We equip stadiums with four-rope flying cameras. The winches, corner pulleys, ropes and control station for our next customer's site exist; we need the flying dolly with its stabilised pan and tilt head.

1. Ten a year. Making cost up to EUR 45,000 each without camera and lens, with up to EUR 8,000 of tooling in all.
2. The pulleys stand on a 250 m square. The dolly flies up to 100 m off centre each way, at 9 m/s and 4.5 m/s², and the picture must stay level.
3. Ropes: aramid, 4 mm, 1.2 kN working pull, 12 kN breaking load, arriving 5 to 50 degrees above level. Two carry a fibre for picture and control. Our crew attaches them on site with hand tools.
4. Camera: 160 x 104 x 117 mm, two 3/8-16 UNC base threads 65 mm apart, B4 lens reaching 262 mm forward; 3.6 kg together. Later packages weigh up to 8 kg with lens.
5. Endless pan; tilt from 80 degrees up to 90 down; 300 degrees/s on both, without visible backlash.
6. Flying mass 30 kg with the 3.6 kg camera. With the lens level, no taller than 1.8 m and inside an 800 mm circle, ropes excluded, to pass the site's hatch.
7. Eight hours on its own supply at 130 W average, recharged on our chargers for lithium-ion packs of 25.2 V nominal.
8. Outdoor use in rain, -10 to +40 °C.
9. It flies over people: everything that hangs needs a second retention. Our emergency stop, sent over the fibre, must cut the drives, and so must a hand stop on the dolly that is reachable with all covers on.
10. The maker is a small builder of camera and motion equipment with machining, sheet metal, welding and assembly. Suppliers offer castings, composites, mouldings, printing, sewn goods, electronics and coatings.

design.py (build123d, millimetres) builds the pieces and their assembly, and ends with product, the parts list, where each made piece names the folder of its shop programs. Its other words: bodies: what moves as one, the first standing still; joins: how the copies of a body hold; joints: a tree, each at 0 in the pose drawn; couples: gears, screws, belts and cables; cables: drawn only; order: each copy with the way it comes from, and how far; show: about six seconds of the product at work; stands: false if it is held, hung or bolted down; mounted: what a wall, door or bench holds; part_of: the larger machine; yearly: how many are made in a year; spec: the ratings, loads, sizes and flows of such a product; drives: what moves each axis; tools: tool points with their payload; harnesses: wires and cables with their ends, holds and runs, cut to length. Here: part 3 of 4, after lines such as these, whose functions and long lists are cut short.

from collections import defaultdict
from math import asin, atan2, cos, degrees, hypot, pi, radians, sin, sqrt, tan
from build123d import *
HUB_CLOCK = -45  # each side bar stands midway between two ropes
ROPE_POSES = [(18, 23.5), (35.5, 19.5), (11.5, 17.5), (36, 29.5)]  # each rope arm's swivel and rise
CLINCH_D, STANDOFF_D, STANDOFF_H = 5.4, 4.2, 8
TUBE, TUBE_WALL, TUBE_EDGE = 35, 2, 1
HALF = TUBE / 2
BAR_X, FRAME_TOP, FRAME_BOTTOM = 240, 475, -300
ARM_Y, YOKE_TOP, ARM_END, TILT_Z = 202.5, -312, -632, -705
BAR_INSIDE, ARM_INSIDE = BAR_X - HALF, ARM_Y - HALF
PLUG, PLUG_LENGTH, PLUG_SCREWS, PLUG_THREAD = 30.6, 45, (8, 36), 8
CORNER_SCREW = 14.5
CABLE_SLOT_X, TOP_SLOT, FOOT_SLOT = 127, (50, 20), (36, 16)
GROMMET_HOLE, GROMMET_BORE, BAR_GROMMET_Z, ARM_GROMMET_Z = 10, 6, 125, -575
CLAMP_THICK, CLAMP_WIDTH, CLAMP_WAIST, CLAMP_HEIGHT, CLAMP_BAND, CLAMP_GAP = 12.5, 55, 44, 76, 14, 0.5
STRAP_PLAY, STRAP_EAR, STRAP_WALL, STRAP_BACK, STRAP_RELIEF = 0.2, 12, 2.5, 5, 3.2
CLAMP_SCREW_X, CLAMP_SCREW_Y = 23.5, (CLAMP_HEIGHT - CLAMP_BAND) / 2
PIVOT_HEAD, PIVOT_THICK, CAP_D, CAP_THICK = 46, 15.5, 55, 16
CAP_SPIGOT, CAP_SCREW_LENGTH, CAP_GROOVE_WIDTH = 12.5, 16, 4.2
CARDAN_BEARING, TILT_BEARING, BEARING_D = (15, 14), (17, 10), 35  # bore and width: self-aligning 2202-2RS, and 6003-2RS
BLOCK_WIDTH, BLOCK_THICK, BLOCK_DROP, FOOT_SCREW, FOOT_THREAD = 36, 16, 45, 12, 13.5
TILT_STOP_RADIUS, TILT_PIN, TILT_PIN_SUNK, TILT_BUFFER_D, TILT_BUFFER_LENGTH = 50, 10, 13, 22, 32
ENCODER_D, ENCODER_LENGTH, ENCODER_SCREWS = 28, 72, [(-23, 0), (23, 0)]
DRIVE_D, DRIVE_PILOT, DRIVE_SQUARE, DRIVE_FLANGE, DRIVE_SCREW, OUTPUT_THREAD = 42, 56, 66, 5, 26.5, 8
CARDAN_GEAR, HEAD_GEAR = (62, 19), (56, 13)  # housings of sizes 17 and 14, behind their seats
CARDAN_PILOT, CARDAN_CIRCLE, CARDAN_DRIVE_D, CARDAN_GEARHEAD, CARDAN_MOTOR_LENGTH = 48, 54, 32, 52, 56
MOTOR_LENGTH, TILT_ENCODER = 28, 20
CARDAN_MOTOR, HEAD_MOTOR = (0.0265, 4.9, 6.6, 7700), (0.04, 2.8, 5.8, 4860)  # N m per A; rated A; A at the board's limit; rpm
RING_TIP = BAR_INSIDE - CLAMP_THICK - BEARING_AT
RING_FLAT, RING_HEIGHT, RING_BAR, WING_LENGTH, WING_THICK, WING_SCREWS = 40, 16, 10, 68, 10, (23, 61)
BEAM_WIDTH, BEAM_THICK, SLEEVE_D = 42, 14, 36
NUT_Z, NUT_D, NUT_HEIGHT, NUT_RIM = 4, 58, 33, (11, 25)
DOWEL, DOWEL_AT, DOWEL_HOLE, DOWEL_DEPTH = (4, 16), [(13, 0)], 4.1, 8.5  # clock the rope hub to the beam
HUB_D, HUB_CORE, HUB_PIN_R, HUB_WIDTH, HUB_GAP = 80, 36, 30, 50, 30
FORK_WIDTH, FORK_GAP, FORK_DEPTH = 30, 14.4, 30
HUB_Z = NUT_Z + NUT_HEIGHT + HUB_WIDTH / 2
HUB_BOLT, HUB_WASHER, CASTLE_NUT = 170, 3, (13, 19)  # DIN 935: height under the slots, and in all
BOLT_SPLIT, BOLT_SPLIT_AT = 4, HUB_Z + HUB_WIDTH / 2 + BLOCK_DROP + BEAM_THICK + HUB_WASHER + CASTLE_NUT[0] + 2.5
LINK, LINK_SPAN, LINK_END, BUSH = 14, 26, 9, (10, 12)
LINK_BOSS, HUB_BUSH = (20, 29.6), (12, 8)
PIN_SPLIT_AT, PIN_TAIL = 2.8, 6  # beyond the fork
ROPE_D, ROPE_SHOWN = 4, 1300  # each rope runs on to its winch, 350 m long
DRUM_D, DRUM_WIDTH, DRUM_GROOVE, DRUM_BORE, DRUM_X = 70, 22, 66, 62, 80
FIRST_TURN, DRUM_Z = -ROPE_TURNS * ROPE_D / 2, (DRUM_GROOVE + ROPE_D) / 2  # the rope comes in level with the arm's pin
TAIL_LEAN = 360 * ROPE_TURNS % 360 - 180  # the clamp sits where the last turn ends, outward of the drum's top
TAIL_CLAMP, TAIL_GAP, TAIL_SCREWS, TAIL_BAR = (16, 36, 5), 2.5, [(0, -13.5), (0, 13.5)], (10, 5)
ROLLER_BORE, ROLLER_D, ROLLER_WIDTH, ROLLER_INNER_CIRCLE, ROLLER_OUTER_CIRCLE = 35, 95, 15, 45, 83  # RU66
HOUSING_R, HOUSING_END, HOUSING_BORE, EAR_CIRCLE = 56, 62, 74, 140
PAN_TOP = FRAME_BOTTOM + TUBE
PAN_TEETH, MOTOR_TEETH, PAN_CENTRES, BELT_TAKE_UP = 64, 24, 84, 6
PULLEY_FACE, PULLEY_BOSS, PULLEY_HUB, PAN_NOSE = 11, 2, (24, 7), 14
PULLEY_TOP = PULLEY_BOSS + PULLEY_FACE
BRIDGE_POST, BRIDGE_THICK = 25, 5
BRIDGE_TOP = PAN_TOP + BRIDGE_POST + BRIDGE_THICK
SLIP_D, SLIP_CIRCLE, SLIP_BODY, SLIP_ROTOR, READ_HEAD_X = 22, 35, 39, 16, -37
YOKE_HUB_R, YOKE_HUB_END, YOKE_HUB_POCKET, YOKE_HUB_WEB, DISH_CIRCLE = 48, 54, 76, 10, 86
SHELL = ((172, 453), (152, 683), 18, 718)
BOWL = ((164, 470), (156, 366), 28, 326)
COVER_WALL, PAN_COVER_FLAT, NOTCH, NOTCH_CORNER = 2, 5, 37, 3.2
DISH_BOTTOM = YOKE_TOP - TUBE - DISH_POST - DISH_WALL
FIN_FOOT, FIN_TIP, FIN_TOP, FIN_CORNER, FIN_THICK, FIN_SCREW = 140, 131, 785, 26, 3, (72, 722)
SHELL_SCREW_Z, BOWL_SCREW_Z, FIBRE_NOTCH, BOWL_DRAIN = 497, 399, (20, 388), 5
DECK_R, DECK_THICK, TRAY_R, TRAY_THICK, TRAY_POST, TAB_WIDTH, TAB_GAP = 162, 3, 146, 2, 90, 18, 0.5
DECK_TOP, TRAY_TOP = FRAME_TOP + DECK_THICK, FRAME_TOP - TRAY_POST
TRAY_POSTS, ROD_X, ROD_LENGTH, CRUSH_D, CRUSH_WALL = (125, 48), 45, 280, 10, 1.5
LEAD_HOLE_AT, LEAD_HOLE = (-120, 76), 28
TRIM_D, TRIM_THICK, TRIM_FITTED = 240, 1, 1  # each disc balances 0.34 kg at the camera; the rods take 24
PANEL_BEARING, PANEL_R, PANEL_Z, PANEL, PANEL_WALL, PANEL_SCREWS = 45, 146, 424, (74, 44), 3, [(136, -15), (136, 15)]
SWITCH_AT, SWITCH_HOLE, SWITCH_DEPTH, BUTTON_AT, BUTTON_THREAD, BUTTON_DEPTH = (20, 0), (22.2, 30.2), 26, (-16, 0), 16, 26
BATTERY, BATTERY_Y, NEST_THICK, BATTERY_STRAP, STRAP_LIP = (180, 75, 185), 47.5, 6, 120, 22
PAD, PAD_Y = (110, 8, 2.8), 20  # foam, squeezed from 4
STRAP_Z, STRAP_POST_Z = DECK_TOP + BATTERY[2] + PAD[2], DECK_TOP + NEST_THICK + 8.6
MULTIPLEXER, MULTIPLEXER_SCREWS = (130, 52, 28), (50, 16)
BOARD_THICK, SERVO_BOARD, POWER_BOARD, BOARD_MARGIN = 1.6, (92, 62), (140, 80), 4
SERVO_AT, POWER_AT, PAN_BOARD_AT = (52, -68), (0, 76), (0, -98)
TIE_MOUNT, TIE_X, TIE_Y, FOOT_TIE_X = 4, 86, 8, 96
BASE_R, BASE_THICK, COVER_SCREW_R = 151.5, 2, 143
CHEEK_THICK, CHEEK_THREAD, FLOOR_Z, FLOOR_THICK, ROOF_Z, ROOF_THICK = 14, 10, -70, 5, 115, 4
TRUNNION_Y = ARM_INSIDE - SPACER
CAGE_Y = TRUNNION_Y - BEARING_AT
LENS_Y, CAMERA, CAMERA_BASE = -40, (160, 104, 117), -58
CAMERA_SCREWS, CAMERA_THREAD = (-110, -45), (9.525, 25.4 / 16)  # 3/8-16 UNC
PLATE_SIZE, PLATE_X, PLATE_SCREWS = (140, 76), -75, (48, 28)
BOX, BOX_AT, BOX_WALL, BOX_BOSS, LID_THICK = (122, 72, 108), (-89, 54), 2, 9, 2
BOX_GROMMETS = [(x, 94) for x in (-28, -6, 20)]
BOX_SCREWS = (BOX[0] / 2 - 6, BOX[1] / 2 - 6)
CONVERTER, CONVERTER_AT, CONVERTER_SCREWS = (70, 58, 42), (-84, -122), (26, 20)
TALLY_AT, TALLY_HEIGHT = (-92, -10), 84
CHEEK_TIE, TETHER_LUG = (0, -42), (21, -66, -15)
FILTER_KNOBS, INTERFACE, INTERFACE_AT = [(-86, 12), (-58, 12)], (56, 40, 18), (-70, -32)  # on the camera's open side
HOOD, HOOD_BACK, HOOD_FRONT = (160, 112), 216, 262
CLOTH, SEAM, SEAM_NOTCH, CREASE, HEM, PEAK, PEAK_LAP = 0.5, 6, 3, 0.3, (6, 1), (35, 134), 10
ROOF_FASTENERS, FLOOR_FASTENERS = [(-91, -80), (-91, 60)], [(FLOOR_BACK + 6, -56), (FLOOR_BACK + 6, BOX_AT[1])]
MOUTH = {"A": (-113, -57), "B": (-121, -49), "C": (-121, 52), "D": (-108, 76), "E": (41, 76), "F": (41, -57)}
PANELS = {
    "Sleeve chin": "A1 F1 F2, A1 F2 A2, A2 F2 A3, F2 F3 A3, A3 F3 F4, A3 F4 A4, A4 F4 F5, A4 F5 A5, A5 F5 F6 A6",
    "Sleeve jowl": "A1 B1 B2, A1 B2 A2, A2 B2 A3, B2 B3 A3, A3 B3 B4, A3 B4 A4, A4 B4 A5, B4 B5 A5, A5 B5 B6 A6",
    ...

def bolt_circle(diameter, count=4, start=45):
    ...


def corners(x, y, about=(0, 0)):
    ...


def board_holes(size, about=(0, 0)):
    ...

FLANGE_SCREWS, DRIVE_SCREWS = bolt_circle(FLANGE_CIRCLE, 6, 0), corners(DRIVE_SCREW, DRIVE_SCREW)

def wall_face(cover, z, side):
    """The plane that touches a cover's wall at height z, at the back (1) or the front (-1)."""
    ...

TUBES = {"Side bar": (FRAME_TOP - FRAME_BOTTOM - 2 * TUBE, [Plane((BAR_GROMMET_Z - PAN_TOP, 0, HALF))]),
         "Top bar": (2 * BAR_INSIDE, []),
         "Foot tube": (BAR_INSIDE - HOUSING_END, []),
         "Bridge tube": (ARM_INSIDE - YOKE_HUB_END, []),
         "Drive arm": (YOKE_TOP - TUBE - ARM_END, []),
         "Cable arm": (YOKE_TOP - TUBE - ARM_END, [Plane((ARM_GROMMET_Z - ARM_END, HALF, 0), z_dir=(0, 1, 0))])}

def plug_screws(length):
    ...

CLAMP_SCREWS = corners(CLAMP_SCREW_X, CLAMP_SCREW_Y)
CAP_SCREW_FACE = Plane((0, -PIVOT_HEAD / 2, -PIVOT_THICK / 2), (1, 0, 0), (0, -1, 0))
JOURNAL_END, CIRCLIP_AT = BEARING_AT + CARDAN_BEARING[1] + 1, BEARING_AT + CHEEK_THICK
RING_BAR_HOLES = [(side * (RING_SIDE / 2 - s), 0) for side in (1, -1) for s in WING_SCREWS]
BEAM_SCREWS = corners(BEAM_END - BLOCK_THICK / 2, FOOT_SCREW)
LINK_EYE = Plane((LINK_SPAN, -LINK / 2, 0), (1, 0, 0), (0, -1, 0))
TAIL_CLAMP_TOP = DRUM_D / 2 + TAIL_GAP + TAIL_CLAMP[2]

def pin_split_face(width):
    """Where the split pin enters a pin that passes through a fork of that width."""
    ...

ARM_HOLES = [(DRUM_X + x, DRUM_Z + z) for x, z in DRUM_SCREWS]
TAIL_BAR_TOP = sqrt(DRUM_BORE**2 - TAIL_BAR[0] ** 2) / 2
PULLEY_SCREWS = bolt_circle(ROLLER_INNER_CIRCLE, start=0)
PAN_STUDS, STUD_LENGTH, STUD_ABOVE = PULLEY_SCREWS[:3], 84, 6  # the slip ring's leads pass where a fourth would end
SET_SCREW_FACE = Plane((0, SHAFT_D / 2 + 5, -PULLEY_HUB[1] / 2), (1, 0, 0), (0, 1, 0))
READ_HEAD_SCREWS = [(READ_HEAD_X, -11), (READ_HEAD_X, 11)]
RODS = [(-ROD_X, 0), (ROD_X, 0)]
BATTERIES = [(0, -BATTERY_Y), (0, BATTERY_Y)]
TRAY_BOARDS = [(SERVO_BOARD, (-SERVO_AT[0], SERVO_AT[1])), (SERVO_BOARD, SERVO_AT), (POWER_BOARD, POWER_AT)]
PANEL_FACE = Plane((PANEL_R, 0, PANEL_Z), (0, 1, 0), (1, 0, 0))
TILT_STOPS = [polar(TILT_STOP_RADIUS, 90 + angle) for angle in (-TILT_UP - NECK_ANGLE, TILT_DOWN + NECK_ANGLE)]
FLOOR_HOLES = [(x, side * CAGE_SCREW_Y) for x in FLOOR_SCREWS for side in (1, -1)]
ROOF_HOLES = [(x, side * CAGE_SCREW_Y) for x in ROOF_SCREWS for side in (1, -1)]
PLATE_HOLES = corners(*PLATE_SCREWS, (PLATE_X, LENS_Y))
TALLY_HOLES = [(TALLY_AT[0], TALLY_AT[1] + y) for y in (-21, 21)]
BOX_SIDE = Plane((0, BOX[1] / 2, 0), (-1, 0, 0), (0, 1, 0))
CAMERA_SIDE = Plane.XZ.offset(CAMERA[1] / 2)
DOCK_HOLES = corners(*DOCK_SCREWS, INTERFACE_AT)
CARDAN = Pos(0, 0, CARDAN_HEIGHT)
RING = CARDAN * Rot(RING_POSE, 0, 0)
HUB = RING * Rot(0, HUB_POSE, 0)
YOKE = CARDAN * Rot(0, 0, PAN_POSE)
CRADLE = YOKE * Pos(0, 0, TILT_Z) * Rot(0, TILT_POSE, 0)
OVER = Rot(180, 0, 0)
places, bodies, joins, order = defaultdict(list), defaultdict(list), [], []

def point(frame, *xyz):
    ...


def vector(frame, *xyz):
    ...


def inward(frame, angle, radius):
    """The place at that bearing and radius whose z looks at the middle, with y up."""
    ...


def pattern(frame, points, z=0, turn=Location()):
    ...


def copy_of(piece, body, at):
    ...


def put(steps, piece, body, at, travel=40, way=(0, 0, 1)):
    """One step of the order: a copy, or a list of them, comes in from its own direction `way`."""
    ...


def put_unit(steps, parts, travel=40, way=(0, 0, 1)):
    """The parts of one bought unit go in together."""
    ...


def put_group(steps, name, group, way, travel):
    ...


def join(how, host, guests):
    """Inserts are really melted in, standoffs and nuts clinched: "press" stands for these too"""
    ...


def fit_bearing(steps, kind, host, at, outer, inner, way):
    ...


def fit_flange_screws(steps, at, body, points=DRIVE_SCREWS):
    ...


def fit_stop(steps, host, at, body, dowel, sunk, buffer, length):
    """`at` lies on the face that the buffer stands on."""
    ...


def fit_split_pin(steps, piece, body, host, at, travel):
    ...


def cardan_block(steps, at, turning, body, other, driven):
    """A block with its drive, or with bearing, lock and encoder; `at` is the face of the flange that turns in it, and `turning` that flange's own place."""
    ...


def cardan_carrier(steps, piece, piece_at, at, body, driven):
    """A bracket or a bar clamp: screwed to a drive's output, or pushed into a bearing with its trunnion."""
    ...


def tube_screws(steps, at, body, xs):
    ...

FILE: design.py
def fit_corner(steps, frame, body, x, z, rise):
    """The corner whose inner edge lies at x, z; it comes into its upright tube from above (1) or below (-1)."""
    out, up = (1 if x > 0 else -1, 0, 0), (0, 0, rise)
    first, second = (out, up) if x * rise > 0 else (up, out)
    front, back = frame * Plane((x, 0, z), first, (0, -1, 0)).location, frame * Plane((x, 0, z), second, (0, 1, 0)).location
    unit = []
    put(unit, "Corner back", body, back)
    put(unit, "Corner front", body, front, 10)
    put(unit, "Corner screw, thread lock", body, front * Pos(CORNER_SCREW, CORNER_SCREW, HALF), 28)
    put_group(steps, f"corner {len(places['Corner back'])}", unit, [0, 0, rise], PLUG_LENGTH + 5)


def fit_board(steps, piece, size, at, body):
    put(steps, piece, body, at, 20)
    put(steps, "Board screw, thread lock", body, pattern(at, board_holes(size), BOARD_THICK), 8)


POST = HUB * Rot(0, 0, 90)


def build_cardan():
    beam = POST * Pos(0, 0, -BLOCK_DROP - BEAM_THICK)
    put(order, "Beam", "hub", beam)
    roll_blocks, roll = ([inward(frame, angle, RING_TIP - BLOCK_THICK) for angle in (90, 270)] for frame in (HUB, RING))
    pitch_blocks, pitch = ([inward(frame, angle, BAR_INSIDE - CLAMP_THICK) for angle in (180, 0)] for frame in (RING, CARDAN))
    for block, at in zip(roll_blocks, roll):
        cardan_block(order, block, at, "hub", "ring", at is roll[0])
    put(order, "Block screw, thread lock", "hub", pattern(beam, BEAM_SCREWS, 0, OVER), 28)
    for piece, z, origin in (("Post sleeve", -BLOCK_DROP, 0), ("Hub nut", NUT_Z, 0), ("Rope hub", NUT_Z + NUT_HEIGHT, HUB_WIDTH / 2)):
        put(order, "Hub dowel", "hub", pattern(POST, DOWEL_AT, z - DOWEL_DEPTH), 12)
        put(order, piece, "hub", POST * Pos(0, 0, z + origin), 12)
    head = POST * Pos(0, 0, HUB_Z + HUB_WIDTH / 2)
    bolt = put(order, "Hub bolt", "hub", head, HUB_BOLT + 5)
    put(order, "Hub washer", "hub", beam * OVER, 30)
    put(order, "Hub castle nut", "hub", beam * OVER * Pos(0, 0, HUB_WASHER), 30)
    fit_split_pin(order, "Hub split pin", "hub", bolt, head * Pos(0, 0, -BOLT_SPLIT_AT) * Plane.YZ.offset(11).location, 35)
    for at in roll:
        cardan_carrier(order, "Trunnion bracket", at * Pos(0, 0, -BLOCK_THICK), at, "ring", at is roll[0])

    ring, underside = [], -BLOCK_DROP - RING_HEIGHT
    tips = [RING * Rot(0, 0, angle) * Pos(RING_TIP, 0, underside) for angle in (0, 90, 180, 270)]
    bars = [inward(RING, angle, (RING_TIP + RING_FLAT) / sqrt(2)) * Pos(0, underside + RING_HEIGHT / 2) * OVER for angle in (45, 135, 225, 315)]
    for tip, bar in zip(tips, bars):
        put(ring, "Ring corner", "ring", tip, 25)
        put(ring, "Ring bar", "ring", bar, 10)
    for bar in bars:
        put(ring, "Ring screw, thread lock", "ring", pattern(bar, RING_BAR_HOLES, RING_BAR), 22)
    for block, at in zip(pitch_blocks, pitch):
        cardan_block(ring, block, at, "ring", "frame", at is pitch[0])
    feet = [pattern(tip, [(-BLOCK_THICK / 2, -FOOT_SCREW), (-BLOCK_THICK / 2, FOOT_SCREW)], 6.5, OVER) for tip in tips]
    put(ring, "Foot screw, thread lock", "ring", feet[0] + feet[2], 35)
    put_group(order, "ring", ring, vector(RING, 0, 0, -1), 110)
    put(order, "Foot screw, thread lock", "ring", feet[1] + feet[3], 35)
    for at in pitch:
        cardan_carrier(order, "Bar clamp", at, at, "frame", at is pitch[0])


def fit_pan_drive(steps):
    """It gets its pulley on the bench, and goes through the bridge with it. The belt is slipped in under the bridge, and the drive pulled out to tension it."""
    unit, at, pulley = [], CARDAN * Pos(0, PAN_CENTRES, BRIDGE_TOP), CARDAN * Pos(0, PAN_CENTRES, PAN_TOP)
    put_unit(unit, [("Pan gearhead", "frame", at), ("Pan motor", "frame", at * Pos(0, 0, HEAD_GEAR[1]) * Rot(0, 0, -90)), ("Pan output shaft", "motor pulley", at)])
    put(unit, "Motor pulley", "motor pulley", pulley, 25, (0, 0, -1))
    put(unit, "Set screw, thread lock", "motor pulley", pulley * SET_SCREW_FACE.location, 10)
    put_group(steps, "pan drive", unit, [0, 0, 1], 40)
    put(steps, "Pan screw, thread lock", "frame", pattern(at, DRIVE_SCREWS, DRIVE_FLANGE), 24)
    put(steps, "Drive washer", "frame", pattern(at, DRIVE_SCREWS, -BRIDGE_THICK, OVER), 11)
    put(steps, "Drive nut", "frame", pattern(at, DRIVE_SCREWS, -BRIDGE_THICK - 0.8, OVER), 11)
    steps.append({"put": [copy_of("Pan belt", "frame", CARDAN * Pos(0, 0, PAN_TOP + PULLEY_BOSS + PULLEY_FACE / 2))], "in_place": "wound"})


def build_pan_unit():
    unit = []
    put(unit, "Pan housing", "frame", CARDAN * Pos(0, 0, FRAME_BOTTOM))
    for turn in (0, 180):
        tube = CARDAN * Rot(0, 0, turn) * Pos(HOUSING_END, 0, FRAME_BOTTOM + HALF)
        host = put(unit, "Foot tube", "frame", tube, PLUG_LENGTH + 5, (1, 0, 0))
        join("snap", host, put(unit, "Foot edge strip", "frame", tube * Pos(CABLE_SLOT_X - HOUSING_END, 0, HALF), 5))
        join("glue", host, put(unit, "Tie mount", "frame", tube * Pos(FOOT_TIE_X - HOUSING_END, 0, HALF), 5))
        tube_screws(unit, tube, "frame", PLUG_SCREWS)
    ring = Pos(0, 0, PAN_TOP - ROLLER_WIDTH)
    put_unit(unit, [("Pan bearing outer ring", "frame", CARDAN * ring), ("Pan bearing inner ring", "yoke", YOKE * ring)], 20)
    put(unit, "Pan screw, thread lock", "frame", pattern(CARDAN, bolt_circle(ROLLER_OUTER_CIRCLE, 8), PAN_TOP - 4.4), 28)
    pulley = put(unit, "Pan pulley", "yoke", YOKE * Pos(0, 0, PAN_TOP), 10)
    put(unit, "Pulley screw, thread lock", "yoke", pattern(YOKE, PULLEY_SCREWS[3:], PAN_TOP + PULLEY_TOP + PULLEY_BOSS), 28)
    put(unit, "Pan stud", "yoke", pattern(YOKE, PAN_STUDS, PAN_TOP + PULLEY_TOP + PULLEY_BOSS + STUD_ABOVE), STUD_LENGTH + 5)
    put(unit, "Drive nut", "yoke", pattern(YOKE, PAN_STUDS, PAN_TOP + PULLEY_TOP + PULLEY_BOSS), 12)
    join("glue", pulley, put(unit, "Pan encoder ring", "yoke", YOKE * Pos(0, 0, PAN_TOP + PULLEY_TOP), 10))
    put(unit, "Bridge post", "frame", pattern(CARDAN, bolt_circle(EAR_CIRCLE), PAN_TOP), 12)
    top = CARDAN * Pos(0, 0, BRIDGE_TOP)
    put(unit, "Motor bridge", "frame", top * Pos(0, 0, -BRIDGE_THICK), 10)
    put(unit, "Flange screw, thread lock", "frame", pattern(top, bolt_circle(EAR_CIRCLE)), 14)
    fit_pan_drive(unit)
    put_unit(unit, [("Slip ring stator", "frame", top), ("Slip ring rotor", "yoke", YOKE * Pos(0, 0, BRIDGE_TOP))], 60)
    put(unit, "Pan encoder read head", "frame", top * Pos(READ_HEAD_X, 0), 22)
    put(unit, "Sensor screw, nylon patch", "frame", pattern(top, bolt_circle(SLIP_CIRCLE, 3, 0) + READ_HEAD_SCREWS, 3), 10)
    base, under = [], CARDAN * Pos(0, 0, FRAME_BOTTOM - BASE_THICK)
    join("press", put(base, "Pan base", "frame", under), put(base, "Board standoff", "frame", pattern(under, board_holes(SERVO_BOARD, PAN_BOARD_AT)), 10, (0, 0, -1)))
    put_group(unit, "pan base", base, [0, 0, -1], 20)
    put(unit, "Tube screw, thread lock", "frame", pattern(under, bolt_circle(EAR_CIRCLE), 0, OVER), 10)
    fit_board(unit, "Servo board", SERVO_BOARD, under * Pos(*PAN_BOARD_AT, STANDOFF_H), "frame")
    return unit


def build_frame_side(side):
    unit, bar = [], CARDAN * Plane((side * BAR_X, 0, PAN_TOP), (0, 0, 1), (-side, 0, 0)).location
    host = put(unit, "Side bar", "frame", bar)
    join("snap", host, put(unit, "Grommet", "frame", bar * Pos(BAR_GROMMET_Z - PAN_TOP, 0, HALF), 8))
    fit_corner(unit, CARDAN, "frame", side * BAR_INSIDE, FRAME_TOP - TUBE, 1)
    fit_corner(unit, CARDAN, "frame", side * BAR_INSIDE, PAN_TOP, -1)
    tube_screws(unit, bar, "frame", plug_screws(TUBES["Side bar"][0]))
    put_group(order, "right side" if side > 0 else "left side", unit, [side, 0, 0], PLUG_LENGTH + 5)
    clamp = inward(CARDAN, 90 - 90 * side, BAR_INSIDE - CLAMP_THICK)
    straps = pattern(clamp, [(0, y - CLAMP_BAND / 2) for y in (-CLAMP_SCREW_Y, CLAMP_SCREW_Y)], -CLAMP_THICK, Rot(-90, 0, 0))
    put(order, "Clamp strap", "frame", straps, TUBE + 5, (0, 1, 0))
    put(order, "Clamp screw, nylon patch", "frame", pattern(clamp, CLAMP_SCREWS, -CLAMP_THICK - STRAP_EAR, OVER), 50)


def build_frame():
    build_frame_side(-1)
    top = CARDAN * Pos(-BAR_INSIDE, 0, FRAME_TOP - HALF)
    put(order, "Top bar", "frame", top, PLUG_LENGTH + 5, (1, 0, 0))
    tube_screws(order, top, "frame", PLUG_SCREWS)
    put_group(order, "pan unit", build_pan_unit(), [1, 0, 0], PLUG_LENGTH + 5)
    outer_end = [TUBES["Foot tube"][0] - s for s in PLUG_SCREWS]
    tube_screws(order, places["Foot tube"][1], "frame", outer_end)
    build_frame_side(1)
    tube_screws(order, places["Foot tube"][0], "frame", outer_end)
    tube_screws(order, top, "frame", [TUBES["Top bar"][0] - s for s in PLUG_SCREWS])


def tilt_end(side, y):
    """A place on the tilt axis that stays upright with the yoke."""
    return inward(YOKE * Pos(0, 0, TILT_Z), 90 * side, y)

def build_yoke_side(side):
    """The drive side (1) or the cable side (-1)."""
    unit, across = [], YOKE * Rot(0, 0, 90)
    arm = across * Plane((side * ARM_Y, 0, ARM_END), (0, 0, 1), (side, 0, 0)).location
    tube = put(unit, "Drive arm" if side > 0 else "Cable arm", "yoke", arm)
    fit_corner(unit, across, "yoke", side * ARM_INSIDE, YOKE_TOP - TUBE, 1)
    put(unit, "Pivot block", "yoke", tilt_end(side, ARM_INSIDE), PLUG_LENGTH + 5, (0, -1, 0))
    tube_screws(unit, arm, "yoke", plug_screws(TUBES["Drive arm"][0]))
    bridge = YOKE * Rot(0, 0, 90 * side) * Pos(YOKE_HUB_END, 0, YOKE_TOP - HALF)
    put(unit, "Bridge tube", "yoke", bridge, PLUG_LENGTH + 5, (-1, 0, 0))
    tube_screws(unit, bridge, "yoke", [TUBES["Bridge tube"][0] - s for s in PLUG_SCREWS])
    if side < 0:
        join("snap", tube, put(unit, "Grommet", "yoke", YOKE * Plane((-HALF, -ARM_Y, ARM_GROMMET_Z), z_dir=(-1, 0, 0)).location, 8))
    put_group(order, "drive side" if side > 0 else "cable side", unit, vector(YOKE, 0, side, 0), PLUG_LENGTH + 5)
    tube_screws(order, bridge, "yoke", PLUG_SCREWS)


HEAD_BOX = CRADLE * Pos(*BOX_AT, FLOOR_Z)
OPTICS = CRADLE * Pos(0, LENS_Y, 0)


def build_cradle():
    unit, under = [], CRADLE * Pos(0, 0, FLOOR_Z - FLOOR_THICK)
    left, right = inward(CRADLE, 90, CAGE_Y), inward(CRADLE, -90, CAGE_Y)
    host = put(unit, "Drive cheek", "cradle", left)
    for at in pattern(left, TILT_STOPS, 0, OVER):
        fit_stop(unit, host, at, "cradle", "Tilt stop pin", TILT_PIN_SUNK, "Tilt stop buffer", TILT_BUFFER_LENGTH)
    flange = left * Pos(0, 0, CHEEK_THICK)
    motor = flange * Pos(0, 0, HEAD_GEAR[1])
    put_unit(unit, [("Tilt gearhead", "cradle", flange), ("Tilt motor", "cradle", motor), ("Tilt encoder", "cradle", motor * Pos(0, 0, MOTOR_LENGTH)),
                    ("Tilt output", "yoke", tilt_end(1, TRUNNION_Y))])
    fit_flange_screws(unit, flange, "cradle")
    put(unit, "Cradle floor", "cradle", under, 10, (0, 0, -1))
    side, axle = [], tilt_end(-1, TRUNNION_Y)
    fit_bearing(side, "Tilt", put(side, "Cable cheek", "cradle", right), right * Pos(0, 0, CHEEK_THICK - TILT_BEARING[1]), "cradle", "yoke", 1)
    trunnion = put(side, "Tilt trunnion", "yoke", axle, 25, (0, 0, -1))
    join("snap", trunnion, put(side, "Circlip", "yoke", axle * Pos(0, 0, CIRCLIP_AT + 0.05), 8))
    put_group(unit, "cable cheek", side, vector(CRADLE, 0, 0, 1), 10)
    for end in (1, -1):
        put(unit, "Tilt spacer", "yoke", tilt_end(end, ARM_INSIDE), 15, (0, 0, -1))
    put(unit, "Cradle screw, thread lock", "cradle", pattern(under, FLOOR_HOLES, 0, OVER), 14)
    put(unit, "Camera supply", "cradle", under * Pos(*CONVERTER_AT) * OVER, 10)
    put(unit, "Case screw, nylon patch", "cradle", pattern(CRADLE, corners(*CONVERTER_SCREWS, CONVERTER_AT), FLOOR_Z), 14)

    box = []
    host = put(box, "Head box", "cradle", HEAD_BOX)
    join("press", host, put(box, "Board insert", "cradle", pattern(HEAD_BOX, board_holes(SERVO_BOARD), BOX_BOSS), BOX[2]))
    for z, turn in ((BOX[2], Location()), (0, OVER)):
        join("press", host, put(box, "Insert", "cradle", pattern(HEAD_BOX, corners(*BOX_SCREWS), z, turn), 8))
    join("snap", host, put(box, "Grommet", "cradle", pattern(HEAD_BOX * BOX_SIDE.location, BOX_GROMMETS), 8))
    put(box, "Servo board", "cradle", HEAD_BOX * Pos(0, 0, BOX_BOSS), BOX[2])
    put(box, "Board screw, thread lock", "cradle", pattern(HEAD_BOX, board_holes(SERVO_BOARD), BOX_BOSS + BOARD_THICK), BOX[2])
    put_group(unit, "head box", box, vector(CRADLE, 0, 0, 1), 20)
    put(unit, "Case screw, nylon patch", "cradle", pattern(under, corners(*BOX_SCREWS, BOX_AT), 0, OVER), 14)

    roof = []
    host = put(roof, "Cradle roof", "cradle", CRADLE * Pos(0, 0, ROOF_Z))
    join("glue", host, put(roof, "Cover fastener", "cradle", pattern(CRADLE, ROOF_FASTENERS, ROOF_Z, OVER * Rot(0, 0, 90)), 8))
    put(roof, "Tally lamp", "cradle", CRADLE * Pos(*TALLY_AT, ROOF_Z + ROOF_THICK), 10)
    put(roof, "Case screw, nylon patch", "cradle", pattern(CRADLE, TALLY_HOLES, ROOF_Z, OVER), 14)
    put_group(unit, "roof", roof, vector(CRADLE, 0, 0, 1), 10)
    put(unit, "Cradle screw, thread lock", "cradle", pattern(CRADLE, ROOF_HOLES, ROOF_Z + ROOF_THICK), 14)
    return unit


def build_head():
    put(order, "Pan shaft", "yoke", YOKE * Pos(0, 0, YOKE_TOP), 40, (0, 0, -1))
    put(order, "Yoke hub", "yoke", YOKE * Rot(0, 0, 90) * Pos(0, 0, YOKE_TOP - TUBE), 10, (0, 0, -1))
    put(order, "Yoke screw, thread lock", "yoke", pattern(YOKE, bolt_circle(ROLLER_INNER_CIRCLE), YOKE_TOP - YOKE_HUB_WEB, OVER), 80)
    put(order, "Drive nut", "yoke", pattern(YOKE, PAN_STUDS, YOKE_TOP - YOKE_HUB_WEB, OVER), 30)
    build_yoke_side(1)
    put_group(order, "cradle", build_cradle(), vector(YOKE, 0, -1, 0), 30)
    build_yoke_side(-1)
    for side in (1, -1):
        put(order, "Pivot screw, thread lock", "yoke", pattern(tilt_end(side, ARM_INSIDE), FLANGE_SCREWS, -10, OVER), 35)
    join("press", "Pivot block-1", put(order, "Pivot cap", "yoke", tilt_end(1, ARM_INSIDE + PIVOT_THICK) * OVER))
    put(order, "Cap set screw, thread lock", "yoke", tilt_end(1, ARM_INSIDE) * CAP_SCREW_FACE.location, CAP_SCREW_LENGTH + 4)
    camera = []
    side = OPTICS * CAMERA_SIDE.location
    put_unit(camera, [("Camera", "cradle", OPTICS), ("Lens interface", "cradle", side * Pos(*INTERFACE_AT)), *[("Filter knob", "cradle", at) for at in pattern(side, FILTER_KNOBS)]])
    put(camera, "Dock screw, thread lock", "cradle", pattern(side, DOCK_HOLES, INTERFACE[2]), 28)
    put(camera, "Camera plate", "cradle", OPTICS * Pos(PLATE_X, 0, FLOOR_Z), 10, (0, 0, -1))
    put(camera, "Camera screw", "cradle", pattern(OPTICS, [(x, 0) for x in CAMERA_SCREWS], FLOOR_Z + 6, OVER), 24)
    put_group(order, "camera", camera, vector(CRADLE, -1, 0, 0), 160)
    put(order, "Cradle screw, thread lock", "cradle", pattern(CRADLE, PLATE_HOLES, FLOOR_Z - FLOOR_THICK, OVER), 14)
    lens = OPTICS * Plane((0, 0, 0), (0, 0, 1), (1, 0, 0)).location
    put_unit(order, [("Zoom lens", "cradle", lens), ("Front glass", "cradle", lens * Pos(0, 0, HOOD_BACK - 8))], 20)
    join("clamp", "Camera-1", "Zoom lens-1")  # the lens goes in straight on its pin, and the camera's ring is turned to lock it


CONTROLS = CARDAN * Rot(0, 0, PANEL_BEARING) * PANEL_FACE.location


def fit_switch_panel(steps):
    unit, at = [], CARDAN * Rot(0, 0, PANEL_BEARING)
    host = put(unit, "Switch panel", "frame", at)
    join("press", host, put(unit, "Insert", "frame", pattern(at, PANEL_SCREWS, TRAY_TOP, OVER), 8))
    join("snap", host, put(unit, "Main switch", "frame", CONTROLS * Pos(*SWITCH_AT)))
    put(unit, "Stop button", "frame", CONTROLS * Pos(*BUTTON_AT))
    put(unit, "Stop button nut", "frame", CONTROLS * Pos(*BUTTON_AT, -PANEL_WALL) * OVER, 25)
    put_group(steps, "switch panel", unit, [0, 0, 1], 20)
    put(steps, "Cover screw, nylon patch", "frame", pattern(at, PANEL_SCREWS, TRAY_TOP - TRAY_THICK, OVER), 10)


def build_upper_housing():
    deck, under = [], CARDAN * Pos(0, 0, TRAY_TOP - TRAY_THICK)
    join("glue", "Top bar-1", put(order, "Tie mount", "frame", pattern(CARDAN, corners(TIE_X, TIE_Y)[:3], FRAME_TOP - TUBE, OVER), 5))
    join("snap", "Top bar-1", put(order, "Top edge strip", "frame", pattern(CARDAN, [(-CABLE_SLOT_X, 0), (CABLE_SLOT_X, 0)], FRAME_TOP - TUBE, OVER), 5))
    put(order, "Crush sleeve", "frame", pattern(CARDAN, RODS, FRAME_TOP - TUBE + TUBE_WALL))
    host = put(deck, "Deck", "frame", CARDAN * Pos(0, 0, FRAME_TOP))
    for side in (1, -1):
        join("press", host, put(deck, "Clinch nut", "frame", CARDAN * wall_face(SHELL, SHELL_SCREW_Z, side).offset(-COVER_WALL - TAB_GAP - DECK_THICK).location * OVER, 5))
    join("snap", host, put(deck, "Deck grommet", "frame", CARDAN * Pos(*LEAD_HOLE_AT, DECK_TOP), 10))
    put_group(order, "deck", deck, [0, 0, 1], 30)
    put(order, "Battery nest", "frame", CARDAN * Pos(0, 0, DECK_TOP))
    put(order, "Tie rod", "frame", pattern(CARDAN, RODS, FRAME_TOP - TUBE - 11 + ROD_LENGTH), 60)
    for z, turn, travel in ((FRAME_TOP - TUBE, OVER, 14), (DECK_TOP + NEST_THICK, Location(), 230)):
        put(order, "Rod washer", "frame", pattern(CARDAN, RODS, z, turn), travel)
        put(order, "Rod nut", "frame", pattern(CARDAN, RODS, z, turn * Pos(0, 0, 1.6)), travel)

    tray = []
    host = put(tray, "Board tray", "frame", under)
    for side in (1, -1):
        join("press", host, put(tray, "Clinch nut", "frame", CARDAN * wall_face(BOWL, BOWL_SCREW_Z, side).offset(-COVER_WALL - TAB_GAP - TRAY_THICK).location * OVER, 5))
    for (size, about), piece in zip(TRAY_BOARDS, ("Servo board", "Servo board", "Power board")):
        join("press", host, put(tray, "Board standoff", "frame", pattern(under, board_holes(size, about)), 10, (0, 0, -1)))
        fit_board(tray, piece, size, under * Pos(*about, STANDOFF_H), "frame")
    put(tray, "Fibre multiplexer", "frame", CARDAN * Pos(0, 0, TRAY_TOP), 20)
    fit_switch_panel(tray)
    put(tray, "Tray post", "frame", pattern(CARDAN, corners(*TRAY_POSTS), TRAY_TOP), 10)
    put(tray, "Tube screw, thread lock", "frame", pattern(under, corners(*TRAY_POSTS) + corners(*MULTIPLEXER_SCREWS), 0, OVER), 10)
    put_group(order, "board tray", tray, [0, 0, -1], 60)
    put(order, "Tube screw, thread lock", "frame", pattern(CARDAN, corners(*TRAY_POSTS), DECK_TOP), 10)

    put(order, "Battery", "frame", pattern(CARDAN, BATTERIES, DECK_TOP), 210)
    put(order, "Strap post", "frame", pattern(CARDAN, RODS, STRAP_POST_Z), 230)
    strap = []
    host = put(strap, "Battery strap", "frame", CARDAN * Pos(0, 0, STRAP_Z + DECK_THICK) * OVER)
    pads = [(0, y + side * (BATTERY_Y - PAD_Y)) for _, y in BATTERIES for side in (1, -1)]
    join("glue", host, put(strap, "Battery pad", "frame", pattern(CARDAN, pads, STRAP_Z, OVER), 25))
    put_group(order, "strap", strap, [0, 0, 1], 70)
    for k in range(TRIM_FITTED):
        put(order, "Trim weight", "frame", CARDAN * Pos(0, 0, STRAP_Z + DECK_THICK + k * TRIM_THICK), 45)
    put(order, "Wing nut, nylon patch", "frame", pattern(CARDAN, RODS, STRAP_Z + DECK_THICK + TRIM_FITTED * TRIM_THICK), 45)


def build_pan_covers():
    """The pan cover is tipped up and drawn out under the cardan."""
    cover = []
    host = put(cover, "Pan cover", "frame", CARDAN)
    for angle in (45, 135, 225, 315):
        at = CARDAN * Rot(0, 0, angle) * Pos(COVER_SCREW_R, 0, FRAME_BOTTOM)
        block = put(cover, "Cover block", "frame", at, 25, (0, 0, -1))
        join("glue", host, block)
        join("press", block, put(cover, "Insert", "frame", at * OVER, 12))
    tip = {"at": point(CARDAN, 0, 224, -286), "axis": [-1, 0, 0], "angle": 15}
    order.extend([{"group": "pan cover", "steps": cover}, {"put": ["@pan cover"], "turn": tip, "path": [[0, 140, 0], [0, 50, 16], [0, 220, 0]]}])
    put(order, "Cover screw, nylon patch", "frame", pattern(CARDAN, bolt_circle(2 * COVER_SCREW_R), FRAME_BOTTOM - BASE_THICK, OVER), 10)
    put(order, "Dish post", "yoke", pattern(YOKE, bolt_circle(DISH_CIRCLE), YOKE_TOP - TUBE, OVER), 12)
    put(order, "Yoke dish", "yoke", YOKE * Rot(0, 0, 90) * Pos(0, 0, DISH_BOTTOM), 62, (0, 0, -1))
    put(order, "Cover screw, nylon patch", "yoke", pattern(YOKE, bolt_circle(DISH_CIRCLE), DISH_BOTTOM, OVER), 10)


def build_covers():
    put(order, "Bowl", "frame", CARDAN, 100, (0, 0, -1))
    shell = []
    host = put(shell, "Shell", "frame", CARDAN)
    feet = [CARDAN * Rot(0, 0, angle) * Pos(FIN_SCREW[0], 0, FIN_SCREW[1]) for angle in (0, 90, 180, 270)]
    for at in feet:
        foot = put(shell, "Fin foot", "frame", at, 10)
        join("glue", host, foot)
        join("press", foot, put(shell, "Insert", "frame", at * Plane.XZ.offset(-FIN_THICK / 2).location, 8))
    for piece, angle in (("Lower cap fin", 0), ("Upper cap fin", 90)):
        put(shell, piece, "frame", CARDAN * Rot(0, 0, angle) * Plane.XZ.offset(-FIN_THICK / 2).location, 100, (0, 1, 0))
    for at in feet:
        put(shell, "Cover screw, nylon patch", "frame", at * Plane.XZ.offset(FIN_THICK / 2).location, 10)
    put_group(order, "shell", shell, [0, 0, 1], 220)
    for cover, z in ((SHELL, SHELL_SCREW_Z), (BOWL, BOWL_SCREW_Z)):
        for side in (1, -1):
            put(order, "Cover screw, nylon patch", "frame", CARDAN * wall_face(cover, z, side).location, 10)

    put(order, "Box lid", "cradle", HEAD_BOX * Pos(0, 0, BOX[2]), 130, (-1, 0, 0))
    put(order, "Cover screw, nylon patch", "cradle", pattern(HEAD_BOX, corners(*BOX_SCREWS), BOX[2] + LID_THICK), 100)


def build_rain_cover():
    under = pattern(CRADLE, FLOOR_FASTENERS, FLOOR_Z - FLOOR_THICK, OVER * Rot(0, 0, 90))
    join("glue", "Cradle floor-1", put(order, "Cover fastener", "cradle", under, 8))
    ways = [(0, 0, -1), (0, -1, -1), (0, -1, 0), (0, 1, 0), (0, -1, 1), (0, 0, 1), (-1, 0, -1), (-1, -2, 0), (-1, 2, 0), (-1, -2, 1), (-1, 0, 0)]
    sewn = {}
    for name, way in zip(PANELS, ways):
        panel, tips = put(order, name, "cradle", CRADLE, 90 if name == "Tail top" else 12, way), set(PANELS[name].replace(",", "").split())
        join("sew", panel, [other for other in sewn if len(sewn[other] & tips) > 1])
        sewn[panel] = tips
    peak = CRADLE * Pos(HOOD_FRONT - PEAK_LAP, (MOUTH["D"][0] + MOUTH["E"][0]) / 2, MOUTH["D"][1] + CLOTH / 2)
    join("sew", "Sleeve top-1", put(order, "Rain cover peak", "cradle", peak, 10))
    join("sew", "Tail top-1", ["Cover fastener-1", "Cover fastener-2"])
    join("sew", "Tail apron-1", ["Cover fastener-3", "Cover fastener-4"])
    band = copy_of("Hood hem", "cradle", CRADLE)
    order.append({"put": [band], "in_place": "tied"})
    join("sew", band, [panel for panel in sewn if panel.startswith("Sleeve")])
    join("tie", "Zoom lens-1", band)


SWIVELS = [HUB * Rot(0, 0, HUB_CLOCK + 90 * k) * Pos(HUB_PIN_R, 0, HUB_Z) * Rot(0, 0, swivel) for k, (swivel, _) in enumerate(ROPE_POSES)]
ROPE_ARMS = [at * Pos(LINK_SPAN, 0) * Rot(0, -rise, 0) for at, (_, rise) in zip(SWIVELS, ROPE_POSES)]


def fit_pin(steps, at, body, fork, piece="Pivot pin", width=FORK_WIDTH):
    """Retaining compound keeps the pin still in its fork, so that it turns in the bush alone."""
    head = at * Pos(0, 0, width / 2)
    pin = put(steps, piece, body, head, width + 15)
    join("glue", fork, pin)
    washer = copy_of("Pin washer", body, head * Pos(0, 0, -width) * OVER)
    steps.append({"put": [washer], "path": [vector(at, 0, 0, -PIN_TAIL - 0.2), vector(at, 0, -53, 0)]})
    fit_split_pin(steps, "Split pin", body, pin, head * pin_split_face(width).location, 14)


def build_rope_ends():
    for k, swivel in enumerate(SWIVELS, 1):
        link = []
        host = put(link, "Cross link", f"cross link {k}", swivel)
        join("press", host, put(link, "Link bush", f"cross link {k}", swivel * LINK_EYE.offset(-(LINK + BUSH[1]) / 2).location, 16))
        for turn in (Location(), OVER):
            join("press", host, put(link, "Hub bush", f"cross link {k}", swivel * turn * Pos(0, 0, LINK_BOSS[1] / 2 - HUB_BUSH[1]), 12))
        put_group(order, f"link {k}", link, vector(swivel, 1, 0, 0), 30)
        fit_pin(order, swivel * Rot(0, 0, 90 - ROPE_POSES[k - 1][0]), "hub", "Rope hub-1", "Hub pin", HUB_WIDTH)
    for k, arm in enumerate(ROPE_ARMS, 1):
        unit, body, drum = [], f"rope arm {k}", arm * Pos(DRUM_X, 0, DRUM_Z)
        fork = put(unit, "Rope arm", body, arm)
        host = put(unit, "Rope drum", body, drum * Rot(90, 0, 0), 20, (0, 1, 0))
        for side in (1, -1):
            put(unit, "Drum screw, thread lock", body, [arm * Pos(x, side * FORK_WIDTH / 2, z) * Rot(-90 * side, 0, 0) for x, z in ARM_HOLES], 14)
        turns = copy_of("Rope turns", body, drum * Plane((0, FIRST_TURN, 0), (0, 0, -1), (0, 1, 0)).location)
        unit.append({"put": [turns], "in_place": "wound"})
        join("linked", host, turns)
        clamp = drum * Rot(0, TAIL_LEAN, 0)
        put(unit, "Tail bar", body, clamp * Pos(0, 0, TAIL_BAR_TOP), 35, (0, 1, 0))
        put(unit, "Tail clamp", body, clamp, 10)
        put(unit, "Tail screw, nylon patch", body, pattern(clamp, TAIL_SCREWS, TAIL_CLAMP_TOP), 18)
        put_group(order, f"rope end {k}", unit, vector(arm, 1, 0, 0), 22)
        fit_pin(order, arm * Rot(90, 0, 0) * Rot(0, 0, 90), body, fork)


def copies(piece, shape):
    return [at * shape for at in places[piece]]


# ================================================================ ropes and wiring
ROPES = [arm * Pos(DRUM_X, FIRST_TURN) * Rot(0, 0, degrees(atan2(FIRST_TURN, LINK_SPAN + DRUM_X))) for arm in ROPE_ARMS]
FIBRE_OUT = [((40, 0, ROPE_D), (1, 0, 0.5)), ((20, ROPE_D, 0), (1, 1, 0.4))]  # where the fibres leave ropes 1 and 2, and which way


def cable(d, finish, way):
    """way: body, frame, place and direction."""
    return {"d": d, "finish": finish, "through": [[body, point(frame, *p), vector(frame, *v)] for body, frame, p, v in way]}


def rope(k):
    """Comes in, in line with the swivel's pin, to the first of its turns on the drum."""
    return cable(ROPE_D, ROPE_WHITE, [(f"rope arm {k + 1}", ROPES[k], (x, 0, 0), (-1, 0, 0)) for x in (ROPE_SHOWN - DRUM_X, 0)])


def eye(body, frame, half_x, half_y, hand):
    """Once round a bar of that half section, from one corner back to it. The pressed sleeve that closes the eye is left out"""
    x, y = half_x + 1.2, half_y + 1.2
    turn = [(x + 12, y + 14, -1, -1), (0, y + 2, -1, 0), (-x, y, -1, -1), (-x, -y, 1, -1), (x, -y, 1, 1), (x + 2, 0, 0, 1), (x + 14, y + 12, 1, 1)]
    return [(body, frame, (a, hand * b, 0), (u, hand * v, 0)) for a, b, u, v in turn]


def safety_bond(k):
    """A slack, blackened steel wire from each drum to the nearer side bar. It bridges arm, pins, hub bolt, cardan and bar clamps"""
    hand, bar = (-1, 1)[k % 2], CARDAN * Rot(0, 0, (0, 0, 180, 180)[k])
    drum = ROPE_ARMS[k] * Pos(DRUM_X, 0, DRUM_Z) * Rot(0, -25, 0) * Pos(1 - DRUM_Z, 0) * Rot(0, 0, -90 * hand)
    top = bar * Pos(BAR_X, 0, CLAMP_HEIGHT / 2 + 3 + 1.5 * hand) * Rot(0, 0, 90 * hand)
    slack = [("frame", bar, (85, 42 * hand, 22), (0.6, 0.2 * hand, -1)), ("frame", bar, (150, 62 * hand, -4), (1, 0, 0.3))]
    return cable(2.5, "blackened steel", eye(f"rope arm {k + 1}", drum, DRUM_WIDTH / 2, 3, -hand) + slack + eye("frame", top, HALF, HALF, hand))


def lens_tether():
    """A steel wire through the lens's strap lug and two holes of the cradle floor"""
    x, y, z = TETHER_LUG
    lug = ((x, y + LENS_Y, z), (0, 1, 0))
    way = [lug, ((2, -88, -46), (-0.3, 0.2, -1)), ((-9, -88, FLOOR_Z - 2), (0, 0, -1)), ((-9, -103, FLOOR_Z - 12), (0, -1, 0)), ((-9, -119, FLOOR_Z - 2), (0, 0, 1)), ((8, -117, -32), (0.6, 0.1, 1)), lug]
    return cable(1.5, STEEL, [("cradle", CRADLE, *stop) for stop in way])


PAN_BOARD, TILT_BOARD, PITCH_BOARD, ROLL_BOARD = (f"Servo board-{k}" for k in (1, 2, 3, 4))
POWER, MUX = "Power board-1", "Fibre multiplexer-1"
MUX_X, MUX_Z = MULTIPLEXER[0] / 2, TRAY_TOP + MULTIPLEXER[2] / 2
TIE_Z, FOOT_TIE = FRAME_TOP - TUBE - TIE_MOUNT - 3.3, (FOOT_TIE_X, 0, PAN_TOP + TIE_MOUNT + 2.1)
# The power board's outlets: fuse, and amps with all that hangs on it at its rating
OUTLETS = {"HEAD": (10, 7.4), "MUX": (2, 0.3), "PITCH": (7.5, 5), "ROLL": (7.5, 5)}
MAIN_AMPS, CRADLE_AMPS, CAMERA_AMPS, BUS_CONTACT = round(sum(amps for _, amps in OUTLETS.values()), 1), 4.6, 1.6, 8.5


# Wires by pin: net, size and colour, amps
def bus(amps):
    return [("+24V", "AWG18 PTFE red", amps), ("GND", "AWG18 PTFE black", amps), ("CANH", "AWG26 PTFE yellow", 0.05), ("CANL", "AWG26 PTFE green", 0.05)]


def motor_wires(motor, size):
    halls = [(f"HALL_{phase}", f"AWG28 silicone {colour}", 0.01) for phase, colour in zip("UVW", ("yellow", "green", "grey"))]
    phases = [(phase, f"{size} {colour}", motor[1]) for phase, colour in zip("UVW", ("brown", "blue", "white"))]
    return [("+5V", "AWG28 silicone red", 0.02), *halls, *phases, ("GND", "AWG28 silicone black", 0.02)]


CARDAN_WIRES, HEAD_WIRES = motor_wires(CARDAN_MOTOR, "AWG20 PTFE"), motor_wires(HEAD_MOTOR, "AWG22 silicone")
SSI = [("+5V", "AWG26 silicone red", 0.1), ("GND", "AWG26 silicone black", 0.1), ("SSI_CLK", "AWG26 silicone yellow", 0.01), ("SSI_DATA", "AWG26 silicone green", 0.01)]
REMOTE = [("RS485_A", "AWG26 PTFE white", 0.05), ("RS485_B", "AWG26 PTFE blue", 0.05), ("GND", "AWG26 PTFE black", 0.05)]
TALLY = [("TALLY_FEED", "AWG26 PTFE red", 0.1), ("TALLY", "AWG26 PTFE black", 0.1)]
TWISTED = [("CANH", "CANL"), ("RS485_A", "RS485_B"), ("SSI_CLK", "GND"), ("SSI_DATA", "+5V")]
COAX = {"kind": "75 ohm coax RG179", "d": 2.5}
# The free lengths of each harness, from end or hold to the next
FREE_LENGTHS = {
    "Pack lead 1": [200], "Pack lead 2": [270], "Switch lead": [160], "Button lead": [140], "Remote stop": [105], "Mux bus": [135], "Pitch bus": [175], "Roll bus": [120],
    "Cardan motors": [80, 185, 484, 156, 135, 186, 70, 196, 125], "Cardan encoders": [185, 130, 483, 156, 135, 186, 70, 196, 130],
    "Trunk": [120, 1025, 145], "Video trunk": [1036, 150],
    "Pan motor": [70, 185], "Pan encoder": [180], "Slip ring feed": [150], "Bus tail": [68], "Video tail": [62], "Head trunk": [47, 41, 365, 340, 250, 170, 325, 350, 115],
    "Camera remote": [220], "Cradle loom": [190, 170, 220, 170, 195, 210], "Camera power": [380], "Lens lead": [125],
    "Fibre 1": [735, 60, 262, 252, 160, 235], "Fibre 2": [830, 275, 150],
}


def socket(board, ref, **more):
    return {"board": board, "ref": ref, "keyed": "a label like the board's legend", **more}


def end(on, by, frame, at, out, row=None, **more):
    return {"on": on, "by": by, "at": point(frame, *at), "out": vector(frame, *out), **({"row": vector(frame, *row)} if row else {}), **more}


def hold(frame, at, along, **how):
    return {**how, "at": point(frame, *at), "along": vector(frame, *along)}


def led(frame, *points):
    return [point(frame, *p) for p in points]


def harness(name, after, ends, runs, links=(), cables=(), holds=None, cover="braid", outlet=None):
    """links: two ends, and the wires that join them pin to pin. outlet: its fused net on the power board."""
    lengths, laid, wires, cables = iter(FREE_LENGTHS[name]), [], [], list(cables)
    for run in runs:
        way = [item for stop in run[:-1] for item in ([stop, next(lengths)] if isinstance(stop, str) else [stop])]
        laid.append({"via": way + run[-1:], **({"cover": cover} if cover else {})})
    for a, b, kinds in links:
        pins = {net: (str(pin), size, amps) for pin, (net, size, amps) in enumerate(kinds, 1)}
        for pair in (pair for pair in TWISTED if pair[0] in pins):
            cores = [[net, pin, pin, size.split()[-1], amps] for net in pair for pin, size, amps in [pins.pop(net)]]
            cables.append({"kind": "2x0.14 flex twisted pair", "d": 1.8, "from": a, "to": b, "cores": cores})
        wires += [[f"+24V_{outlet}>+24V" if outlet and net == "+24V" else net, f"{a}.{pin}", f"{b}.{pin}", size, amps] for net, (pin, size, amps) in pins.items()]
    return {"name": name, "after": after, "ends": ends, "holds": holds or {}, "runs": laid, "wires": wires, "cables": cables}


def can_plug(piece, number, by, length=MOTOR_LENGTH, d=DRIVE_D):
    return end(f"{piece}-{number}", by, places[piece][number - 1], (0, d / 2 + 3, length / 2), (0, 1, 0), (1, 0, 0))


def encoder_plug(number):
    return end(f"Encoder-{number}", "M5 4", places["Encoder"][number - 1], (-ENCODER_D / 2 - 3, 0, ENCODER_LENGTH - 11), (-1, 0, 0), (0, 1, 0))


def camera_plug(by, y, z):
    return end("Camera-1", by, OPTICS, (-CAMERA[0], y, z), (-1, 0, 0))


def top_corner(side, y):
    """Up through the top bar's slot, and round the corner into the side bar."""
    return led(side, (CABLE_SLOT_X, y / 2, 441), (165, y, 453), (215, y, 452), (231, y, 446), (236, y, 425), (BAR_X, y, 380))


def foot_corner(side, y):
    """Down the side bar, round the corner and up through the foot tube's slot."""
    return led(side, (BAR_X, 2 * y, BAR_GROMMET_Z), (BAR_X, 0, -205), (236, 0, -250), (231, 0, -272), (215, 0, -279), (160, 0, -282), (CABLE_SLOT_X, 0, -266))


LEFT_SIDE = CARDAN * Rot(0, 0, 180)


def supply_harnesses():
    for k, y in enumerate((BATTERY_Y, -BATTERY_Y), 1):
        battery, (x, way) = f"Battery-{3 - k}", (LEAD_HOLE_AT[0], LEAD_HOLE_AT[1] + y / 9)
        yield harness(f"Pack lead {k}", "Wing nut, nylon patch-1", {"pack": end(battery, "XT60", CARDAN, (-BATTERY[0] / 2, y, 540), (-1, 0, 0), (0, 1, 0), keyed="either lead may go to either pack"), "board": socket(POWER, f"J{k}")},
                      [["pack", *led(CARDAN, (x - 14, y + 15, 528), (x, way, 495), (x + 4, way, 460), (-90, way + y / 6, 446)), "board"]],
                      links=[("pack", "board", [("GND", "AWG12 silicone black", MAIN_AMPS), (f"PACK{k}", "AWG12 silicone red", MAIN_AMPS)])])
    switch = end("Main switch-1", "spade 6.3", CONTROLS, (*SWITCH_AT, -SWITCH_DEPTH), (0, 0, -1), (0, 1, 0), pitch=11)
    yield harness("Switch lead", "@board tray", {"board": socket(POWER, "J3"), "switch": switch},
                  [["board", *led(CARDAN, (-14, 92, 456), (6, 68, 444), (34, 68, 426)), "switch"]], cover=None,
                  links=[("board", "switch", [("JOINED", "AWG12 silicone red", MAIN_AMPS), ("+24V", "AWG12 silicone orange", MAIN_AMPS)])])
    button = end("Stop button-1", "solder", CONTROLS, (*BUTTON_AT, -BUTTON_DEPTH), (0, 0, -1), (0, 1, 0), pitch=7)
    contact = end(MUX, "JST XH 2", CARDAN, (48, 21, TRAY_TOP + MULTIPLEXER[2]), (0, 0, 1), (1, 0, 0))
    for name, ref, far, nets, way in (("Button lead", "J8", button, ("STOP_FEED", "STOP_LINK"), [(42, 102, 440), (58, 70, 444), (76, 56, 428)]),
                                      ("Remote stop", "J9", contact, ("STOP_LINK", "COIL"), [(40, 88, 412), (46, 52, 412), (48, 32, 428)])):
        yield harness(name, "@board tray", {"board": socket(POWER, ref), "far": far}, [["board", *led(CARDAN, *way), "far"]], cover="twisted",
                      links=[("board", "far", [(net, "AWG24 silicone yellow", 0.04) for net in nets])])
    for outlet, ref, far, way in (("MUX", "J5", end(MUX, "Micro-Fit 2x2", CARDAN, (-MUX_X, 16, MUX_Z), (-1, 0, 0), (0, 1, 0)), [(-32, 44, 424), (-72, 40, 408), (-95, 28, 401)]),
                                  ("PITCH", "J6", socket(PITCH_BOARD, "J1"), [(8, 30, 426), (-25, 0, 420), (-62, -24, 420), (-78, -36, 430)]),
                                  ("ROLL", "J7", socket(ROLL_BOARD, "J1"), [(32, 30, 428), (24, -24, 430)])):
        yield harness(f"{outlet.title()} bus", "@board tray", {"board": socket(POWER, ref), "far": far}, [["board", *led(CARDAN, *way), "far"]],
                      links=[("board", "far", bus(OUTLETS[outlet][1]))], outlet=outlet)


def cardan_harness(name, side, ref, wires, plugs, cases, ties, ways):
    """From the two cardan boards down a side bar, out of its grommet, over the pitch axis, along the ring and over the roll axis."""
    mount, grommet, bar, case, lift = ties
    ring, hub = (frame * CARDAN.inverse() * side for frame in (RING, HUB))
    ends = {"pitch board": socket(PITCH_BOARD, ref, fitted_in_place=True), "roll board": socket(ROLL_BOARD, ref, fitted_in_place=True),
            "pitch": plugs[0], "roll": plugs[1]}
    holds = {"fork": hold(side, (TIE_X, TIE_Y, TIE_Z), (1, 0, 0), tie=mount),
             "grommet": hold(side, (BAR_INSIDE + 1, 0, BAR_GROMMET_Z), (-1, 0, 0), by=grommet),
             "pitch tie": hold(ring, (146, 0, case + lift), (-1, 0, 0), tie=cases[0]),
             "ring tie": hold(ring, (111, -140, lift - BLOCK_DROP), (-1, -1, 0), tie=bar),
             "corner tie": hold(ring, (63, -188, lift - BLOCK_DROP), (-1, -1, 0), tie=bar),
             "roll tie": hold(hub, (0, -122, case + lift), (0, 1, 0), tie=cases[1])}
    runs = [["pitch board", *led(CARDAN, *ways[0]), "fork"], ["roll board", *led(CARDAN, *ways[1]), "fork"],
            ["fork", *top_corner(side, 4), *led(side, (248, 0, BAR_GROMMET_Z + 40)), "grommet", *led(side, (194, 0, 108), (186, 0, 62), (168, 0, 40)), "pitch tie",
             *led(ring, (122, 22, 32), (112, 66, 28)), "pitch"],
            ["pitch tie", *led(ring, (120, -22, 20), (134, -80, -20)), "ring tie", "corner tie",
             *led(ring, (42, -204, -14), (36, -190, 38), (14, -160, 44)), "roll tie", *led(hub, (24, -96, 30), (64, -88, 24)), "roll"]]
    return harness(name, "@board tray", ends, runs, holds=holds, links=[("pitch board", "pitch", wires), ("roll board", "roll", wires)])

def frame_harnesses():
    """Motor leads and the bus go down the left bar, encoder leads and video down the right one."""
    yield cardan_harness("Cardan motors", LEFT_SIDE, "J3", CARDAN_WIRES, [can_plug("Cardan motor", k, "push-pull 8", CARDAN_MOTOR_LENGTH, CARDAN_DRIVE_D) for k in (2, 1)],
                         ("Cardan gearhead-2", "Cardan gearhead-1"),
                         ("Tie mount-5", "Grommet-1", "Ring bar-2", CARDAN_DRIVE_D / 2, 3.5), ([(-52, -32, 432), (-70, -10, 434)], [(30, -46, 446), (-35, -28, 440), (-66, -13, 430)]))
    yield cardan_harness("Cardan encoders", CARDAN, "J4", SSI, [encoder_plug(k) for k in (2, 1)], ("Encoder-2", "Encoder-1"),
                         ("Tie mount-3", "Grommet-2", "Ring bar-4", ENCODER_D / 2, 2.5), ([(-10, -88, 430), (36, -50, 428), (62, -8, 426)], [(72, -70, 428), (66, -12, 432)]))
    holds = {"top": hold(LEFT_SIDE, (TIE_X, -TIE_Y, TIE_Z), (1, 0, 0), tie="Tie mount-4"), "foot": hold(LEFT_SIDE, FOOT_TIE, (-1, 0, 0), tie="Tie mount-2")}
    yield harness("Trunk", "@board tray", {"board": socket(POWER, "J4", amps=BUS_CONTACT), "pan": socket(PAN_BOARD, "J1", amps=BUS_CONTACT, fitted_in_place=True)},
                  [["board", *led(CARDAN, (-14, 36, 436), (-58, 14, 435)), "top", *top_corner(LEFT_SIDE, -4), *foot_corner(LEFT_SIDE, -4),
                    "foot", *led(CARDAN, (-74, -6, -240), (-58, -36, -218), (-38, -66, -235)), "pan"]],
                  links=[("board", "pan", bus(OUTLETS["HEAD"][1]))], holds=holds, outlet="HEAD")
    ends = {"mux": end(MUX, "BNC", CARDAN, (MUX_X, 16, MUX_Z), (1, 0, 0)),
            "ring": end("Slip ring stator-1", "SMA", CARDAN, (5, 0, BRIDGE_TOP + 8), (0, 0, 1), fitted_in_place=True)}
    run = ["mux", *led(CARDAN, (114, 12, 412)), *top_corner(CARDAN, -4), *foot_corner(CARDAN, -4), "foot", *led(CARDAN, (72, 0, -238), (58, 0, -200), (30, 0, -185)), "ring"]
    yield harness("Video trunk", "@board tray", ends, [run],
                  holds={"foot": hold(CARDAN, FOOT_TIE, (-1, 0, 0), tie="Tie mount-1")}, cables=[{**COAX, "from": "mux", "to": "ring"}])


def pan_harnesses():
    yield harness("Pan motor", "@pan unit", {"board": socket(PAN_BOARD, "J3"), "motor": can_plug("Pan motor", 1, "Micro-Fit 2x4")},
                  [["board", *led(CARDAN, (6, -66, -240)), "tie", *led(CARDAN, (50, -40, -222), (62, 20, -218), (58, 70, -210)), "motor"]],
                  holds={"tie": hold(CARDAN, (22, -50.5, BRIDGE_TOP + 3), (1, 0, 0), tie="Motor bridge-1")}, links=[("board", "motor", HEAD_WIRES)])
    head = end("Pan encoder read head-1", "lead", CARDAN, (READ_HEAD_X, -7, BRIDGE_TOP + 7), (0, -1, 0), (1, 0, 0))
    yield harness("Pan encoder", "@pan unit", {"board": socket(PAN_BOARD, "J4"), "head": head},
                  [["board", *led(CARDAN, (10, -115, -245), (-32, -60, -222)), "head"]], links=[("board", "head", SSI)])
    ring = end("Slip ring stator-1", "lead", CARDAN, (-6, 0, BRIDGE_TOP + 8), (0, 0, 1), (0, 1, 0))
    yield harness("Slip ring feed", "@pan unit", {"board": socket(PAN_BOARD, "J2"), "ring": ring},
                  [["board", *led(CARDAN, (-16, -68, -225), (-10, -30, -200)), "ring"]], links=[("board", "ring", bus(CRADLE_AMPS))])


def box_back(y, z):
    """Out of the head box by its rear notch."""
    return led(HEAD_BOX, (-45, y, z - 8), (-BOX[0] / 2, y, z), (-80, y - 4, z))


def box_side(k):
    """Out of the head box by one of its grommets."""
    x, z = BOX_GROMMETS[k]
    return led(HEAD_BOX * BOX_SIDE.location, (x, z - 16, -26), (x, z, -8), (x, z, 8))


def supply_lead(way):
    return end("Camera supply-1", "lead", CRADLE, (CONVERTER_AT[0] + way * CONVERTER[0] / 2, CONVERTER_AT[1], -86), (way, 0, 0), (0, 1, 0))
